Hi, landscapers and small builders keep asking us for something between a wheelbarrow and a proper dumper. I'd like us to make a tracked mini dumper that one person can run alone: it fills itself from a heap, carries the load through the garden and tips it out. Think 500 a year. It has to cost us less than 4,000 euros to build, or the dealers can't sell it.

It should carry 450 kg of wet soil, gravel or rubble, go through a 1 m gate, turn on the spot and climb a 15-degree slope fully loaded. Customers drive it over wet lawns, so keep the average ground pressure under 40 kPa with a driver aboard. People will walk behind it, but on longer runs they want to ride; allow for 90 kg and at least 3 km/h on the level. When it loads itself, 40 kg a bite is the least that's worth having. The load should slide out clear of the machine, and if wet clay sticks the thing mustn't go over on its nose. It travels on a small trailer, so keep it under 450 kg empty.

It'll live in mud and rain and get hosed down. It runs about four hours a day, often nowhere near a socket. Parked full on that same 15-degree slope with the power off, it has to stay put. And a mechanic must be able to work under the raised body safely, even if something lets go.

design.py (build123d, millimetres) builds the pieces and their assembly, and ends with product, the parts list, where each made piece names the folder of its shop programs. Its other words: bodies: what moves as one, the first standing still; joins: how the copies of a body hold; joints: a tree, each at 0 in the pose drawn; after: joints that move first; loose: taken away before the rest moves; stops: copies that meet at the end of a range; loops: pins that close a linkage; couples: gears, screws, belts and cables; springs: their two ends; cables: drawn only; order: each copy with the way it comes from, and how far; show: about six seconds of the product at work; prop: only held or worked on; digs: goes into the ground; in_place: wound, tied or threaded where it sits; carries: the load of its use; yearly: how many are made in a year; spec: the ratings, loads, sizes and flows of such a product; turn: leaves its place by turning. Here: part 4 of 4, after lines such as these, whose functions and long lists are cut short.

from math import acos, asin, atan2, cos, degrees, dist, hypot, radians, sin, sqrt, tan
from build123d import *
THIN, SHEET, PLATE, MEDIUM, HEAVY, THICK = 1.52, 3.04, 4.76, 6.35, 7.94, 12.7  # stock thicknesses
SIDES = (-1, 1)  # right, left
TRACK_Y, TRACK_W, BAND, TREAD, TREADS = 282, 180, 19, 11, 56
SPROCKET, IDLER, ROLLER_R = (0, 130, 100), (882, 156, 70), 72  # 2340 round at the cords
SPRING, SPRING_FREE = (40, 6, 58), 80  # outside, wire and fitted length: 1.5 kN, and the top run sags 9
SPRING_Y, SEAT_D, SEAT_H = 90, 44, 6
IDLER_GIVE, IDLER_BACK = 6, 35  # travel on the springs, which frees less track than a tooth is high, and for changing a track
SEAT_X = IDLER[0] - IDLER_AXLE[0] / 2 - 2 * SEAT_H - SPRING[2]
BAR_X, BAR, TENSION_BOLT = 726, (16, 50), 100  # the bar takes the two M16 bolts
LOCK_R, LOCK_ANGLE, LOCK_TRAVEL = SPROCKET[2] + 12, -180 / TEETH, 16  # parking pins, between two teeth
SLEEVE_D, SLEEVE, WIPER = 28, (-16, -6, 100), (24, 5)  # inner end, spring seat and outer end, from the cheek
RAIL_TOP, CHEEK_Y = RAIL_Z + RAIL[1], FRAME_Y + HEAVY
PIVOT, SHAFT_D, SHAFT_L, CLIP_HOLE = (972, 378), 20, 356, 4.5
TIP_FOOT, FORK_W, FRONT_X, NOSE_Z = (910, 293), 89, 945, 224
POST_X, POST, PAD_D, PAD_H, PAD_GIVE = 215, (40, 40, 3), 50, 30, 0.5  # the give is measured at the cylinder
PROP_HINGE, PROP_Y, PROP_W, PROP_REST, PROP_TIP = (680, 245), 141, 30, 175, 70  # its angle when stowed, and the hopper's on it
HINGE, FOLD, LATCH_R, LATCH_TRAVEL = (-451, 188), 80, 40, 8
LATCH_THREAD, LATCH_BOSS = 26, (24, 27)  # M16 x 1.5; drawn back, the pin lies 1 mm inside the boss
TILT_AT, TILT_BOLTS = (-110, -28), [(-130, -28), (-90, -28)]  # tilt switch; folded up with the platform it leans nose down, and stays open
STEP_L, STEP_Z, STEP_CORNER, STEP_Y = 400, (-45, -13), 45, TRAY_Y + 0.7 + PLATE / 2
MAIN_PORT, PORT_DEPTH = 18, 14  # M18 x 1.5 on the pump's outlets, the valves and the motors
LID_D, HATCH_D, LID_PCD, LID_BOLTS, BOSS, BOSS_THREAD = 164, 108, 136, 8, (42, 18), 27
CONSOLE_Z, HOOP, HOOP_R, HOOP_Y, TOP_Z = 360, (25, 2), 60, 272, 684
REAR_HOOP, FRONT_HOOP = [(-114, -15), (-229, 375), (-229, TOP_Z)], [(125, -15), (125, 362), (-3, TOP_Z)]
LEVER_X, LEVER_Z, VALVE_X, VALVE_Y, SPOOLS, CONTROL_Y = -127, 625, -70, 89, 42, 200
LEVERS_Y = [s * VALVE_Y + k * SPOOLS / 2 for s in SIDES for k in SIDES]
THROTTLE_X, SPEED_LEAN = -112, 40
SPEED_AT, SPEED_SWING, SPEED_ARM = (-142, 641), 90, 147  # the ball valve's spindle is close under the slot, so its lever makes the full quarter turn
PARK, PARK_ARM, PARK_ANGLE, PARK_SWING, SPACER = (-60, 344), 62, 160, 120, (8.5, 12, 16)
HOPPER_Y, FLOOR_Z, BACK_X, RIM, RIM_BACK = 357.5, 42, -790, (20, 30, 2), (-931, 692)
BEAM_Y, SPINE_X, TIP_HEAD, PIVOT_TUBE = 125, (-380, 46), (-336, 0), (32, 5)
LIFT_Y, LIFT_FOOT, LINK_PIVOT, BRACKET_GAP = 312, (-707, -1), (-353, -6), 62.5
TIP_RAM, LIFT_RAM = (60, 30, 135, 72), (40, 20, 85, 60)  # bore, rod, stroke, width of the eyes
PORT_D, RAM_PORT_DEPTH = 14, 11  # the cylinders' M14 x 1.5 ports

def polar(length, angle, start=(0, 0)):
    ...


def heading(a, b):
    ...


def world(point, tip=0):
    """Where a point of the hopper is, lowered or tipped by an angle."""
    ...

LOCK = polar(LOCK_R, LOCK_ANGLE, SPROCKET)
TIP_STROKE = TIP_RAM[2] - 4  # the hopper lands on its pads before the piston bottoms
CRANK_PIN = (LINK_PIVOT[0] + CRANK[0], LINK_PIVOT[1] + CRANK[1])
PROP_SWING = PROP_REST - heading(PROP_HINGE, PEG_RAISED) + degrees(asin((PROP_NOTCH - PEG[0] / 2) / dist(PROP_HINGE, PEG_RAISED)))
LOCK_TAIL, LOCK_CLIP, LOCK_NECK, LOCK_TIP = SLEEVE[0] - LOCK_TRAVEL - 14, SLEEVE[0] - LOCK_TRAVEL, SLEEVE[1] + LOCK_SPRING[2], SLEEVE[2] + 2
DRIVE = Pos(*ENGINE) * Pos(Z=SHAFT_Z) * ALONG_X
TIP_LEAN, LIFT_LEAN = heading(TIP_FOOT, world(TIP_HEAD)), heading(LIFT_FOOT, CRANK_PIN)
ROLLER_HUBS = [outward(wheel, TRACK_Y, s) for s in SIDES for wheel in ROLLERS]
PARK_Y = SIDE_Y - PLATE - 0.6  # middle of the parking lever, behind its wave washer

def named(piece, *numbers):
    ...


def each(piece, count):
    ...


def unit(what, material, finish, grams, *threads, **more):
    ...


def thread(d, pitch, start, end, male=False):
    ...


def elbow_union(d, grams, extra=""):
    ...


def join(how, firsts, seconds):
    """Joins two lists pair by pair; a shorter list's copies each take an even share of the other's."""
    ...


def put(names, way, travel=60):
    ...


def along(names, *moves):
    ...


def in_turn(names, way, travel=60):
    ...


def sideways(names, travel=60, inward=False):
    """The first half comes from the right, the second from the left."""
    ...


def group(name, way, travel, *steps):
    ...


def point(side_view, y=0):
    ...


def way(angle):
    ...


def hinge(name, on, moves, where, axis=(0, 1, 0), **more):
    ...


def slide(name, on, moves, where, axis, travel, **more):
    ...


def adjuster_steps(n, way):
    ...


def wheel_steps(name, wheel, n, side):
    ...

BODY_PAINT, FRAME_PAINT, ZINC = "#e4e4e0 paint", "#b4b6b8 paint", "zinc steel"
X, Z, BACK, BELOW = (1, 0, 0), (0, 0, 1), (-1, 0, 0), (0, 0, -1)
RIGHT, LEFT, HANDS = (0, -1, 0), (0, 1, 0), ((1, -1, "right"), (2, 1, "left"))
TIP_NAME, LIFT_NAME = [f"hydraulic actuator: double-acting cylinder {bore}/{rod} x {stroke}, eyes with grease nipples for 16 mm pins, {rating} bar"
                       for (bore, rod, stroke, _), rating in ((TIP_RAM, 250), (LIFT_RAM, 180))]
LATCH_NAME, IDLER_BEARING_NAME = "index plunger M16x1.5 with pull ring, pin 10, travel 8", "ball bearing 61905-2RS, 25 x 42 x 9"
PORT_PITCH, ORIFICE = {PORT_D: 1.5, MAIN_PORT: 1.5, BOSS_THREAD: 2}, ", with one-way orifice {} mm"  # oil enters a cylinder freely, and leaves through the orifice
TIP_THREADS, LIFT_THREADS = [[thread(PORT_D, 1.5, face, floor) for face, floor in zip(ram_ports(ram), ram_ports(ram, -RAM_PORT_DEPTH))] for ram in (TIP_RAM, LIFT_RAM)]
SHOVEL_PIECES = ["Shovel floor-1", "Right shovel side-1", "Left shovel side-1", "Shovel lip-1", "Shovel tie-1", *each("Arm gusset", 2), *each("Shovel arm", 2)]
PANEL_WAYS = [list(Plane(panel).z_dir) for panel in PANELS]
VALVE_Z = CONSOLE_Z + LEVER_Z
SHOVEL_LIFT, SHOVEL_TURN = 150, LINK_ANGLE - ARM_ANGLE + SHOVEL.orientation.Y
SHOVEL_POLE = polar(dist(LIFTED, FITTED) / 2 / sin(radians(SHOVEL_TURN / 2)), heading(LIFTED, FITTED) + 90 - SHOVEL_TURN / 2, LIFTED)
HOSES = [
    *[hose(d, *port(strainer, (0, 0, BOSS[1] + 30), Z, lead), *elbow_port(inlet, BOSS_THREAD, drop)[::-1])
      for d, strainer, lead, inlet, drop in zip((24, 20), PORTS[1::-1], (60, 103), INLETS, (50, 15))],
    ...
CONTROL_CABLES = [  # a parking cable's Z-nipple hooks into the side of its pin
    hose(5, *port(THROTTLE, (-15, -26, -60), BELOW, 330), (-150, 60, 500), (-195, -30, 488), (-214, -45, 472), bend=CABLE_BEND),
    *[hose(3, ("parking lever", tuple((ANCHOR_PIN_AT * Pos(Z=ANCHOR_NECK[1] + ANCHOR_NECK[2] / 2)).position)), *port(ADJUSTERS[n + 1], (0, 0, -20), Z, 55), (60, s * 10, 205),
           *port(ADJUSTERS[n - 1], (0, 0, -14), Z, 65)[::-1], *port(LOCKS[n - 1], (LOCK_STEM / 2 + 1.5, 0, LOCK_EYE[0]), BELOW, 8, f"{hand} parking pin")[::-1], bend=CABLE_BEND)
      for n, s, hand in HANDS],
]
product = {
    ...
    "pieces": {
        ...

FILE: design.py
        "Latch": unit(LATCH_NAME, ZINC, ZINC, 38, thread(16, 1.5, (0, 0, 0), (0, 0, -LATCH_THREAD), True)),
        "Latch pin": unit(LATCH_NAME, "hardened steel", "steel", 35),
        "Tilt switch": unit("damped pendulum tilt switch, closes at 8 degrees one way, IP67", "aluminium", "aluminium", 100,
                            *[thread(6, 1, (x - TILT_AT[0], 0, 0), (x - TILT_AT[0], 0, 14)) for x, _ in TILT_BOLTS]),
        "Tipping orifice": elbow_union(PORT_D, 60, ORIFICE.format(1.3)),
        "Shovel orifice": elbow_union(PORT_D, 60, ORIFICE.format(0.7)),
        "Cylinder elbow": elbow_union(PORT_D, 55),
        **{f"{place} elbow": elbow_union(MAIN_PORT, 95) for place in ("Outlet", "Motor", "Valve")},
        "Inlet elbow": elbow_union(BOSS_THREAD, 270),
        "Tipping cylinder": unit(TIP_NAME, "steel", "dark grey paint", 3200, *TIP_THREADS),
        "Tipping rod": unit(TIP_NAME, "steel, hard chromed", "chrome", 1900),
        "Shovel cylinder": unit(LIFT_NAME, "steel", "dark grey paint", 2200, *LIFT_THREADS),
        "Shovel rod": unit(LIFT_NAME, "steel, hard chromed", "chrome", 1100),
    },

    "bodies": {
        "frame": each("Rail", 2),
        "idler axle": ["Idler tube-1", *each("Idler journal", 2), *each("Axle guide", 2), *named("Spring seat", 3, 4), *each("Idler bearing inner ring", 4),
                       *each("Idler spacer", 2), *named("End washer", 7, 8), *named("Axle lock washer", 7, 8), *named("Axle bolt", 3, 4)],
        # A seat only rests on its bolt's tip, and needn't turn with it
        **{f"{hand} tensioner": [f"Tension bolt-{n}", f"Spring seat-{n}"] for n, _, hand in HANDS},
        **{f"roller {n}": [f"Roller-{n}", *named("Roller bearing outer ring", 2 * n - 1, 2 * n), *named("Roller seal", 2 * n - 1, 2 * n)] for n in range(1, 7)},
        **{f"{hand} idler": [f"Idler-{n}", *named("Idler bearing outer ring", 2 * n - 1, 2 * n), *named("Idler seal", 2 * n - 1, 2 * n)] for n, _, hand in HANDS},
        **{f"{hand} sprocket": [f"Sprocket-{n}", f"Motor shaft-{n}", f"Sprocket washer-{n}", f"Sprocket lock washer-{n}", f"Sprocket bolt-{n}"] for n, _, hand in HANDS},
        **{f"{hand} parking pin": [f"Parking pin-{n}", f"Parking clip-{n}"] for n, _, hand in HANDS},
        "crankshaft": ["Engine shaft-1", "Coupling-1", "Pump shaft-1"],
        "platform": ["Platform frame-1", "Platform deck-1", *each("Platform stop", 2), "Latch boss-1", "Latch-1", "Tilt switch-1", *each("Tilt bolt", 2)],
        "latch pin": ["Latch pin-1"],
        **{f"lever {n}": [f"Valve rocker-{n}", f"Lever stub-{n}"] for n in range(1, 5)},
        "speed lever": ["Speed spindle-1", "Speed lever-1", "Lever nut-1"],
        "throttle lever": ["Throttle spindle-1", "Throttle lever-1", "Lever nut-2"],
        "parking lever": ["Parking lever-1", "Anchor pin-1", "Knob bolt-1", "Knob spacer-1", "Parking knob-1"],
        "hopper": ["Hopper shell-1", "Floor rib-1", "Cross beam-1", "Spine-1", "Pivot tube-1", *each("Pivot bush", 2), "Prop peg-1", *named("Pin boss", 3, 4),
                   *each("Cylinder bracket", 4), *each("Link boss", 4), *each("Link bush", 4),
                   "Tipping pin-2", *each("Long pin", 2), *named("Pin washer", 2, 3, 4), *each("Short pin", 2), *named("Pin clip", 2, 5, 6), *each("Split pin", 2),
                   *[copy for piece in ("Hopper side", "Long rim", "Nose rim", "Cross rim", "Hopper beam") for copy in each(piece, 2)]],
        "prop": ["Safety prop-1"],
        "tipping cylinder": ["Tipping cylinder-1", "Tipping orifice-1", "Cylinder elbow-3"],
        "tipping rod": ["Tipping rod-1"],
        **{f"{hand} link": [f"Link plate-{n}", f"Link bridge-{n}", *named("Link ear", 2 * n - 1, 2 * n), f"Long pin-{2 + n}", f"Pin washer-{4 + n}", f"Pin clip-{2 + n}"] for n, _, hand in HANDS},
        **{f"{hand} cylinder": [f"Shovel cylinder-{n}", f"Shovel orifice-{n}", f"Cylinder elbow-{n}"] for n, _, hand in HANDS},
        **{f"{hand} rod": [f"Shovel rod-{n}"] for n, _, hand in HANDS},
        "shovel": SHOVEL_PIECES,
    },
    "joins": [  # all welds are MIG; the tank's are oil-tight, its ring's inside and out
        *[[axle, rail, "weld"] for axle in each("Axle tube", 3) for rail in each("Rail", 2)],
        *join("weld", each("Roller journal", 6), named("Axle tube", 1, 2, 3, 1, 2, 3)),
        *[pair for piece in ("Cheek", "Ear", "Post") for pair in join("weld", each(piece, 2), each("Rail", 2))],
        *join("weld", ["Tension bar-1"], each("Rail", 2)),
        *join("weld", each("Tank pad", 4), each("Rail", 2)),
        *join("weld", each("Prop lug", 2), ["Rail-2"]),
        *join("weld", each("Pin boss", 4), each("Cylinder lug", 2) + ["Spine-1", "Spine-1"]),
        *join("weld", ["Nose plate-1"], each("Ear", 2) + each("Cylinder lug", 2) + ["Nose tube-1"]),
        *join("weld", ["Nose tube-1"], each("Ear", 2) + each("Cylinder lug", 2)),
        *join("weld", ["Belly plate-1"], each("Cheek", 2) + each("Cable anchor", 2)),
        *join("weld", ["Console side-2"], named("Cable anchor", 3, 4)),
        *join("weld", ["Tray frame-1"], each("Cheek", 2) + ["Tray deck-1", "Tray brace-1"]),
        *join("weld", ["Tray brace-1"], ["Engine bearer-2", *each("Cheek", 2)]),
        *[[bearer, tray, "weld"] for bearer in each("Engine bearer", 2) for tray in ("Tray deck-1", "Tray frame-1")],
        *join("weld", each("Axle gusset", 6), named("Axle tube", 1, 2, 3, 1, 2, 3)),
        *join("weld", each("Axle gusset", 6), ["Rail-1", "Rail-1", "Ear-1", "Rail-2", "Rail-2", "Ear-2"]),
        *join("weld", each("Post cap", 2), each("Post", 2)),
        *join("weld", each("Parking sleeve", 2), each("Cheek", 2)),
        *join("weld", each("Sleeve gusset", 2), each("Cheek", 2)),
        *join("weld", each("Sleeve gusset", 2), each("Parking sleeve", 2)),
        *join("weld", ["Idler tube-1"], each("Idler journal", 2) + each("Axle guide", 2) + named("Spring seat", 3, 4)),
        # The bearings' inner rings slide onto the journals, where the end bolts clamp them
        *join("press", each("Roller bearing outer ring", 12), each("Roller", 6)),
        *join("press", each("Idler bearing outer ring", 4), each("Idler", 2)),
        *join("press", each("Roller seal", 12), each("Roller", 6)),
        *join("press", each("Idler seal", 4), each("Idler", 2)),
        *join("press", each("Parking wiper", 2), each("Parking sleeve", 2)),
        *join("weld", ["Tank top-1"], [*each("Tank half", 2), "Tank ring-1", *each("Tank boss", 4)]),
        ["Tank half-1", "Tank half-2", "weld"],
        *join("weld", each("Tank half", 2), each("Tank foot", 4)),
        ["Tank lid-1", "Tank boss-5", "weld"],
        *join("weld", ["Platform frame-1"], ["Platform deck-1", "Latch boss-1", *each("Platform stop", 2)]),
        *join("weld", each("Console foot", 2), each("Foot plate", 2)),
        *join("weld", ["Rear hoop-1"], [*each("Foot plate", 2), *each("Console side", 2), "Console top-1", *named("Guard tab", 1, 2, 3, 4)]),
        *join("weld", ["Front hoop-1"], [*each("Foot plate", 2), *each("Console side", 2), "Console top-1", *named("Guard tab", 5, 6, 7, 8)]),
        *join("weld", ["Console top-1"], ["Valve plate-1", *each("Valve gusset", 2)]),
        *join("weld", ["Valve plate-1"], each("Valve gusset", 2)),
        ["Parking lever-1", "Anchor pin-1", "weld"],
        *join("weld", ["Hopper shell-1"], [*each("Hopper side", 2), *each("Cross rim", 2), *each("Hopper beam", 2), *each("Cylinder bracket", 4), "Floor rib-1", "Cross beam-1", "Spine-1"]),
        *join("weld", ["Cross beam-1"], ["Spine-1", *each("Hopper beam", 2), *named("Cylinder bracket", 1, 3)]),
        *join("weld", ["Floor rib-1"], each("Hopper beam", 2) + named("Cylinder bracket", 1, 3)),
        *[[side, rim, "weld"] for side in each("Hopper side", 2) for rim in each("Cross rim", 2)],
        *join("weld", each("Hopper side", 2), each("Long rim", 2)),
        *join("weld", each("Hopper side", 2), each("Nose rim", 2)),
        *join("weld", each("Long rim", 2), each("Nose rim", 2)),
        *join("weld", ["Pivot tube-1"], ["Spine-1", *each("Hopper beam", 2)]),
        ["Prop peg-1", "Hopper beam-2", "weld"],
        *join("weld", each("Link boss", 4), each("Cylinder bracket", 4)),
        *join("press", each("Pivot bush", 2), ["Pivot tube-1"]),
        *join("press", each("Link bush", 4), each("Link boss", 4)),
        *join("weld", each("Link bridge", 2), each("Link plate", 2)),
        *join("weld", each("Link bridge", 2), each("Link ear", 4)),
        *join("stake", each("Split pin", 2), each("Long pin", 2)),  # the legs are bent round with pliers
        *join("weld", ["Shovel floor-1"], SHOVEL_PIECES[1:5]),
        *join("weld", each("Arm gusset", 2), SHOVEL_PIECES[1:3]),
        *join("weld", each("Arm gusset", 2), each("Shovel arm", 2)),
        *join("weld", each("Shovel arm", 2), SHOVEL_PIECES[1:3]),
        *join("weld", each("Shovel arm", 2), ["Shovel tie-1"]),
    ],
    "joints": [
        *[hinge(f"{hand} drive", "frame", f"{hand} sprocket", point(SPROCKET, s * TRACK_Y)) for _, s, hand in HANDS],
        # Each range holds with the other joint as drawn. Moving together, bolts and axle go 35 back to free a track,
        # and 14 forward to take up its stretch; the thin nuts then lock the bolts
        slide("track tension", "frame", "idler axle", point(IDLER), X, [-IDLER_GIVE, 0]),
        *[{"name": f"{hand} tensioner", "type": "screw", "on": "frame", "moves": f"{hand} tensioner", "at": point((BAR_X, IDLER[1]), s * SPRING_Y), "axis": X,
           "pitch": 2, "range": [180 * (SPRING[2] - SPRING_FREE), 180 * IDLER_GIVE]} for _, s, hand in HANDS],
        *[hinge(f"{hand} idler", "idler axle", f"{hand} idler", point(IDLER, s * TRACK_Y)) for _, s, hand in HANDS],
        *[hinge(f"roller {n}", "frame", f"roller {n}", list(hub.position)) for n, hub in enumerate(ROLLER_HUBS, 1)],
        hinge("engine", "frame", "crankshaft", list(DRIVE.position), X),
        hinge("tip", "frame", "hopper", point(PIVOT)),
        hinge("tipping cylinder", "frame", "tipping cylinder", point(TIP_FOOT)),
        # A cylinder has no brake of its own: the oil that its centred spool shuts in holds it
        slide("tipping stroke", "tipping cylinder", "tipping rod", point(world(TIP_HEAD)), way(TIP_LEAN), [-PAD_GIVE, TIP_STROKE], holds_by=["Tipping cylinder-1", "Tipping rod-1"]),
        hinge("prop", "frame", "prop", point(PROP_HINGE, PROP_Y), range=[0, PROP_SWING], after={"tipping stroke": TIP_STROKE}),
        *[hinge(f"{hand} link", "hopper", f"{hand} link", point(world(LINK_PIVOT), s * LIFT_Y)) for _, s, hand in HANDS],
        *[hinge(f"{hand} cylinder", "hopper", f"{hand} cylinder", point(world(LIFT_FOOT), s * LIFT_Y)) for _, s, hand in HANDS],
        *[slide(f"{hand} stroke", f"{hand} cylinder", f"{hand} rod", point(world(CRANK_PIN), s * LIFT_Y), way(LIFT_LEAN), [-LIFT_RAM[2], 0],
                holds_by=[f"Shovel cylinder-{n}", f"Shovel rod-{n}"]) for n, s, hand in HANDS],
        # The shovel lies loose only for shipping. At the end of this move it is bolted to both links, which then swing as one
        {"name": "shovel", "type": "turn-slide", "on": "right link", "moves": "shovel", "at": [SHOVEL_POLE[0], 0, SHOVEL_POLE[1] - SHOVEL_LIFT], "axis": Z, "about": RIGHT,
         "range": {"slide": [0, SHOVEL_LIFT], "turn": [0, SHOVEL_TURN]}, "loose": True, "after": {"shovel.slide": SHOVEL_LIFT}},
        slide("latch", "platform", "latch pin", point((HINGE[0], HINGE[1] - LATCH_R), -STEP_Y), RIGHT, [0, LATCH_TRAVEL]),
        hinge("platform", "frame", "platform", point(HINGE), RIGHT, range=[0, FOLD], after={"latch": LATCH_TRAVEL}, holds_by=["Latch pin-1", "Tray frame-1"]),
        *[hinge(f"lever {n}", "frame", f"lever {n}", [LEVER_X, y, VALVE_Z], range=[-20, 20]) for n, y in enumerate(LEVERS_Y, 1)],
        hinge("speed", "frame", "speed lever", [SPEED_AT[0], -CONTROL_Y, CONSOLE_Z + SPEED_AT[1]], range=[0, SPEED_SWING], holds_by=["Speed valve-1", "Speed spindle-1"]),
        hinge("throttle", "frame", "throttle lever", [THROTTLE_X, CONTROL_Y, VALVE_Z], range=[-24, 20], holds_by=["Throttle-1", "Throttle spindle-1"]),
        hinge("parking", "frame", "parking lever", [PARK[0], PARK_Y, CONSOLE_Z + PARK[1]], range=[0, PARK_SWING], holds_by=["Wave washer-1", "Parking lever-1"]),
        *[slide(f"{hand} parking pin", "frame", f"{hand} parking pin", point(LOCK, s * CHEEK_Y), (0, s, 0), [0, LOCK_TRAVEL]) for _, s, hand in HANDS],
    ],
    "stops": [
        {"joint": "tipping stroke", "at": 0, "between": ["Floor rib-1", "Pad-1"]},
        {"joint": "prop", "at": 0, "between": ["Safety prop-1", "Rail-2"]},
        {"joint": "prop", "at": PROP_SWING, "between": ["Safety prop-1", "Prop peg-1"]},
        {"joint": "platform", "at": 0, "between": ["Platform stop-1", "Tray frame-1"]},
        {"joint": "platform", "at": FOLD, "between": ["Platform deck-1", "Tray frame-1"]},
        {"joint": "track tension", "at": -IDLER_GIVE, "between": ["Spring seat-3", "Spring seat-1"]},
        *[{"joint": f"{hand} tensioner", "at": 180 * IDLER_GIVE, "between": named("Spring seat", n, n + 2)} for n, _, hand in HANDS],
        *[{"joint": "parking", "at": end, "between": ["Knob spacer-1", "Console side-2"]} for end in (0, PARK_SWING)],
    ],
    "loops": [
        {"between": ["tipping rod", "hopper"], "at": point(world(TIP_HEAD)), "axis": LEFT},
        *[{"between": [f"{hand} rod", f"{hand} link"], "at": point(world(CRANK_PIN), s * LIFT_Y), "axis": LEFT} for _, s, hand in HANDS],
    ],
    "couples": [
        *[{"follows": f"{hand} idler", "drive": f"{hand} drive", "between": [f"Idler-{n}", f"Sprocket-{n}"], "belt": f"Track-{n}"} for n, _, hand in HANDS],
        *[{"follows": f"roller {k}", "drive": f"{hand} drive", "between": [f"Roller-{k}", f"Sprocket-{n}"], "belt": f"Track-{n}"} for n, _, hand in HANDS for k in range(3 * n - 2, 3 * n + 1)],
        # The cables only pull, and not in even ratio; a slackened pin waits on its spring for the next gap between two teeth
        *[{"follows": f"{hand} parking pin", "drive": "parking", "ratio": LOCK_TRAVEL / PARK_SWING, "cable": True} for _, _, hand in HANDS],
    ],
    "springs": [
        *[{"copy": f"Track spring-{n}", "from": [f"{hand} tensioner", [SEAT_X + SEAT_H, s * SPRING_Y, IDLER[1]]],
           "to": ["idler axle", [SEAT_X + SEAT_H + SPRING[2], s * SPRING_Y, IDLER[1]]]} for n, s, hand in HANDS],
        *[{"copy": f"Parking spring-{n}", "from": ["frame", point(LOCK, s * (CHEEK_Y + SLEEVE[1]))], "to": [f"{hand} parking pin", point(LOCK, s * (CHEEK_Y + LOCK_NECK))]} for n, s, hand in HANDS],
    ],
    "cables": HOSES + CONTROL_CABLES,
    "order": [
        # Each weldment is finished and coated before anything is bolted to it
        # chassis
        {"put": ["Rail-1"]}, put(each("Axle tube", 3), BELOW), *sideways(each("Roller journal", 6), 80), put(["Tension bar-1"], LEFT), put(["Rail-2"], Z, 100),
        *sideways(each("Cheek", 2)), put(["Belly plate-1"], BELOW, 100), put(each("Cable anchor", 2), Z, 200),
        *sideways(each("Parking sleeve", 2)), put(each("Sleeve gusset", 2), Z), put(each("Prop lug", 2), Z),
        *group("tray", Z, 300, {"put": ["Tray frame-1"]}, put(["Tray deck-1"], Z), put(each("Engine bearer", 2), BELOW), put(["Tray brace-1"], BELOW)),
        *group("nose", Z, 60, {"put": ["Nose plate-1"]}, put(each("Cylinder lug", 2), (-1, 0, 1)), *sideways(each("Pin boss", 2), 30), put(["Nose tube-1"], LEFT, 330)),
        *sideways(each("Ear", 2)), put(each("Axle gusset", 6), Z),
        put(each("Post", 2), Z), put(each("Post cap", 2), Z), put(each("Tank pad", 4), Z),
        # running gear
        *[step for n, s, _ in HANDS for step in adjuster_steps(n, (0, -s, 0))],
        *[step for n in (1, 2) for step in group(f"tension bolt {n}", BACK, 80, {"put": [f"Tension bolt-{n}"]}, put([f"Tension nut-{n}"], X, 80))],
        put(named("Spring seat", 1, 2), X, 20), put(each("Track spring", 2), X, 20),
        *group("idler axle", X, 120, {"put": ["Idler tube-1"]}, *sideways(each("Axle guide", 2), 70), *sideways(each("Idler journal", 2), 80), put(named("Spring seat", 3, 4), BACK)),
        put(["Front cover-1"], X, 80), along(each("Cover bolt", 2), (0, 0, -25), (-30, 0, 0), (0, 0, -120)), put(each("Cover nut", 2), Z),
        *sideways(each("Parking spring", 2), 110), *sideways(each("Parking pin", 2), 160), put(each("Parking clip", 2), BACK, 15), *sideways(each("Parking wiper", 2), 20),
        *[put([f"Motor-{n}", f"Motor shaft-{n}"], (0, s, 0), 170) for n, s, _ in HANDS],
        *sideways(each("Motor bolt", 8), 45),
        *[along(named("Motor nut", 4 * n + k - 2, 4 * n + k - 1), (0, -20 * s, 0), (10 * k, 0, 0), (0, 0, 400)) for n, s, _ in HANDS for k in SIDES],
        put(each("Motor elbow", 4), X, 20),
        *sideways(each("Sprocket", 2)), *sideways(each("Sprocket washer", 2)), *sideways(each("Sprocket lock washer", 2)), *sideways(each("Sprocket bolt", 2)),
        *[step for n in range(1, 7) for step in wheel_steps(f"roller {n}", "Roller", n, SIDES[n > 3])],

        *[step for n, s, hand in HANDS for step in wheel_steps(f"{hand} idler", "Idler", n, s)],
        *[step for washer in ("End washer", "Axle lock washer") for step in sideways(named(washer, 1, 2, 3, 7, 4, 5, 6, 8))],
        *sideways(named("Axle bolt", 1, 3, 2, 4)), *sideways(each("Guard stud", 4)),
        {"put": each("Track", 2), "in_place": "wound"},  # endless, and levered over the wheels with the idler axle slid back
        *sideways(["Right track guard-1", "Left track guard-1"]), *sideways(each("Guard nut", 4)),
        # oil tank
        *group("tank", Z, 240, {"put": ["Tank top-1"]}, put(["Tank ring-1"], Z), put(each("Tank boss", 3), BACK), put(["Tank boss-4"], X), *sideways(each("Tank half", 2), 120),
               *sideways(each("Tank foot", 4)), put(["Tank gasket-1"], Z), *group("lid", Z, 30, {"put": ["Tank lid-1"]}, put(["Tank boss-5"], Z)), put(each("Lid bolt", 8), Z),
               put([*each("Suction strainer", 2), "Return union-1"], BACK, 150), put(["Drain plug-1"], X), put(["Dipstick-1"], Z, 140)),
        put(each("Tank lock washer", 4), Z), put(each("Tank bolt", 4), Z),
        *[put([f"Pad stud-{n}", f"Pad-{n}"], Z) for n in (1, 2)],
        put(["Safety prop-1"], Z), put(["Prop pin-1"], LEFT, 36), put(["Pin clip-7"], X, 35),
        # engine and pump
        *[put([f"Mount lower plate-{n}", f"Mount rubber-{n}", f"Mount upper plate-{n}"], Z) for n in range(1, 5)], put(each("Mount nut", 4), BELOW),
        # The coupling's pump hub goes into the flange from the engine's side, and is locked through the hole on top. The other hub is locked on the
        # engine's shaft, and their jaws meet as the flange goes on; the coupling is drawn as one piece
        *group("power unit", Z, 200, {"put": ["Engine-1", "Engine covers-1", "Fuel tank-1", "Engine shaft-1"]},
               *group("pump", X, 120, {"put": ["Pump flange-1"]}, put(["Pump-1", "Pump shaft-1"], X), put(named("Pump lock washer", 5, 6), X),
                      put(each("Pump screw", 2), X, 150), put(["Coupling-1"], BACK, 100)),
               put(each("Pump lock washer", 4), X), put(each("Flange screw", 4), X), put(each("Inlet elbow", 2), LEFT, 20), put(each("Outlet elbow", 2), RIGHT, 20)),
        put(each("Engine nut", 4), Z, 12),
        # platform
        *group("platform", BACK, 150, {"put": ["Platform frame-1"]}, put(["Platform deck-1"], way(90 - FOLD)), put(each("Platform stop", 2), way(90 - FOLD)),
               put(["Latch boss-1"], RIGHT), put(["Tilt switch-1"], RIGHT), put(each("Tilt bolt", 2), LEFT)),
        *sideways(each("Platform bush", 2)), *sideways(each("Platform washer", 2)), *sideways(each("Platform bolt", 2)),
        *[along([f"Platform nut-{n}"], (0, -25 * s, 0), (0, 0, -100), (-200, 0, 0)) for n, s, _ in HANDS],
        put(["Latch-1", "Latch pin-1"], RIGHT),

        # console
        *group("console", Z, 400, {"put": ["Rear hoop-1"]}, put(each("Foot plate", 2), way(heading(*REAR_HOOP[1::-1]))), put(["Console top-1"], X), put(["Front hoop-1"], Z),
               *sideways(each("Console side", 2)), along(named("Cable anchor", 3, 4), (0, -30, 0), (400, 0, 0)), put(["Valve plate-1"], BELOW), put(each("Valve gusset", 2), BELOW),
               put(named("Guard tab", 1, 2, 3, 4), PANEL_WAYS[0]), put(named("Guard tab", 5, 6, 7, 8), PANEL_WAYS[1]), put(each("Console foot", 2), BELOW),
               *[put([f"Valve-{n}", *named("Valve rocker", 2 * n - 1, 2 * n)], BELOW) for n in (1, 2)],
               put(named("Valve elbow", 1, 3, 5, 7), BACK, 20), put(named("Valve elbow", 2, 4, 6, 8), BACK, 20),
               put(["Throttle-1", "Throttle spindle-1"], BELOW), put(["Speed valve-1", "Speed spindle-1"], BELOW), put(each("Valve lock washer", 8), X, 20), put(each("Valve bolt", 8), X, 20),
               put(each("Lever stub", 4), Z), put(["Hood-1"], Z, 560), *sideways(each("Hood bolt", 8)),
               *[along(named("Hood nut", *range(4 * n - 3, 4 * n + 1)), (0, -40 * s, 0), (400, 0, 0)) for n, s, _ in HANDS],
               put(each("Top bolt", 8), Z), put(each("Top nut", 8), BELOW, 20), *adjuster_steps(3, BELOW), *adjuster_steps(4, BELOW),
               along(["Lever nut-2"], (0, 0, 6), (-250, 0, -40)), put(["Throttle lever-1"], Z, 80),
               along(["Lever nut-1"], point(polar(6, 90 + SPEED_LEAN)), (-250, 0, -40)), put(["Speed lever-1"], way(90 + SPEED_LEAN), 100),
               along(each("Restrictor", 2), (0, 80, 0), (400, 0, 0)), put(each("Restrictor nut", 2), RIGHT),
               put(["Wave washer-1"], RIGHT), *group("parking lever", RIGHT, 60, {"put": ["Parking lever-1"]}, put(["Anchor pin-1"], RIGHT)),
               *in_turn(["Parking bolt-1", "Knob bolt-1"], RIGHT), *in_turn(["Parking nut-1", "Knob spacer-1", "Parking knob-1"], LEFT)),
        *[along(named("Console bolt", 2 * n - 1, 2 * n), (0, -32 * s, 0), (0, 0, 150), (600, 0, 0)) for n, s, _ in HANDS],
        *[along(named("Console nut", 2 * n - 1, 2 * n), (0, 20 * s, 0), (0, 0, -45), (0, 250 * s, 0)) for n, s, _ in HANDS],
        *group("rear guard", BACK, 60, {"put": ["End guard-1"]}, put(["Canister-1"], BACK), put(each("Canister bolt", 2), X)),
        *[put(named(piece, 1, 2, 3, 4), BACK) for piece in ("End guard lock washer", "End guard bolt")], put(["End guard-2"], PANEL_WAYS[1]),
        *[put(named(piece, 5, 6, 7, 8), PANEL_WAYS[1]) for piece in ("End guard lock washer", "End guard bolt")],
        *group("tipping cylinder", Z, 120, {"put": ["Tipping cylinder-1", "Tipping rod-1"]}, put(["Tipping orifice-1", "Cylinder elbow-3"], way(TIP_LEAN + 90), 20)),
        put(["Tipping pin-1"], RIGHT, 260), along(["Pin washer-1"], (0, 20, 0), (0, 0, 150)), put(["Pin clip-1"], BACK, 35),
        *group("hopper", Z, 200, {"put": ["Hopper shell-1"]}, put(["Floor rib-1", "Cross beam-1"], BELOW),
               put(["Spine-1", *each("Hopper beam", 2), *each("Cylinder bracket", 4)], BELOW), put(["Pivot tube-1"], RIGHT, 320),
               *sideways(named("Pin boss", 3, 4), 25), put(["Prop peg-1"], LEFT), put(named("Link boss", 1, 4), LEFT, 25), put(named("Link boss", 2, 3), RIGHT, 25),
               put(["Cross rim-1"], BACK), put(["Cross rim-2"], X), *sideways(each("Hopper side", 2)), *sideways(each("Long rim", 2)), *sideways(each("Nose rim", 2)),
               *sideways(each("Pivot bush", 2), 25), put(named("Link bush", 1, 4), LEFT, 25), put(named("Link bush", 2, 3), RIGHT, 25),
               *[step for n, _, hand in HANDS for step in group(f"{hand} cylinder", BELOW, 120, {"put": [f"Shovel cylinder-{n}", f"Shovel rod-{n}"]},
                                                                put([f"Shovel orifice-{n}", f"Cylinder elbow-{n}"], way(LIFT_LEAN - 90), 20))],
               *sideways(each("Short pin", 2), 90),
               *[step for n, s, hand in HANDS for step in group(f"{hand} link", X, 120, {"put": [f"Link bridge-{n}"]}, put(named("Link ear", 2 * n - 1, 2 * n), (-1, 0, -1)), put([f"Link plate-{n}"], (0, s, 0)))],
               *sideways(named("Long pin", 1, 3, 2, 4), 110), *sideways(named("Pin washer", 3, 5, 4, 6), 20, True),
               put(named("Pin clip", 3, 4), X, 35), put(named("Pin clip", 5, 6), BACK, 35),
               put(each("Split pin", 2), X, 30)),
        put(["Pivot shaft-1"], RIGHT, 360), *sideways(each("Shaft washer", 2)), put(each("Shaft clip", 2), X, 50),
        along(["Tipping pin-2"], (0, -196, 0), (0, 0, -80), (0, -300, 0)), along(["Pin washer-2"], (0, 20, 0), (60, 0, 0), (0, 0, -85), (0, 400, 0)), put(["Pin clip-2"], X, 35),
        # shovel
        *group("shovel", Z, 200, {"put": ["Shovel floor-1"]}, put(["Shovel lip-1"], X), put(["Shovel tie-1"], BELOW), *sideways(SHOVEL_PIECES[1:3]),
               *sideways(each("Arm gusset", 2)), *sideways(each("Shovel arm", 2))),
    ],
    "show": [
        {"move": {"shovel.slide": SHOVEL_LIFT, "latch": LATCH_TRAVEL}, "seconds": 0.4},
        {"move": {"shovel.turn": SHOVEL_TURN, "platform": FOLD, "throttle": 15}, "seconds": 0.9},
        {"move": {"latch": 0, "lever 1": 20, "right stroke": -83, "left stroke": -83, "engine": 720}, "seconds": 1},
        {"move": {"lever 1": 0, "lever 3": 20, "lever 4": 20, "right drive": 360, "left drive": 360, "engine": 1440}, "seconds": 1},
        {"move": {"lever 1": -20, "lever 3": 0, "lever 4": 0, "right stroke": 0, "left stroke": 0, "engine": 2160}, "seconds": 1},
        {"move": {"lever 1": 0, "lever 2": 20, "tipping stroke": 128, "engine": 2880}, "seconds": 1.2},
        {"move": {"lever 2": -20, "tipping stroke": 0, "engine": 3600}, "seconds": 1},
    ],
    "digs": ["Shovel lip-1"],
    "carries": [{"on": ["Hopper shell-1"], "newtons": 4900, "at": point(world((-450, FLOOR_Z + SHEET)))}],
    "spec": {
        "grams": 366000,
        "loads": [{"on": "Shovel floor-1", "newtons": 500, "way": BELOW}, {"joint": "platform", "newton_metres": 250}],  # a shovelful, and a rider of 100 kg
        "work": [{"drive": "tipping stroke", "by": "fluid", "out": "tip", "travel": 80, "newtons": 2500000, "rated": 39600}],  # 500 kg, hopper and shovel; 140 bar
    },
}
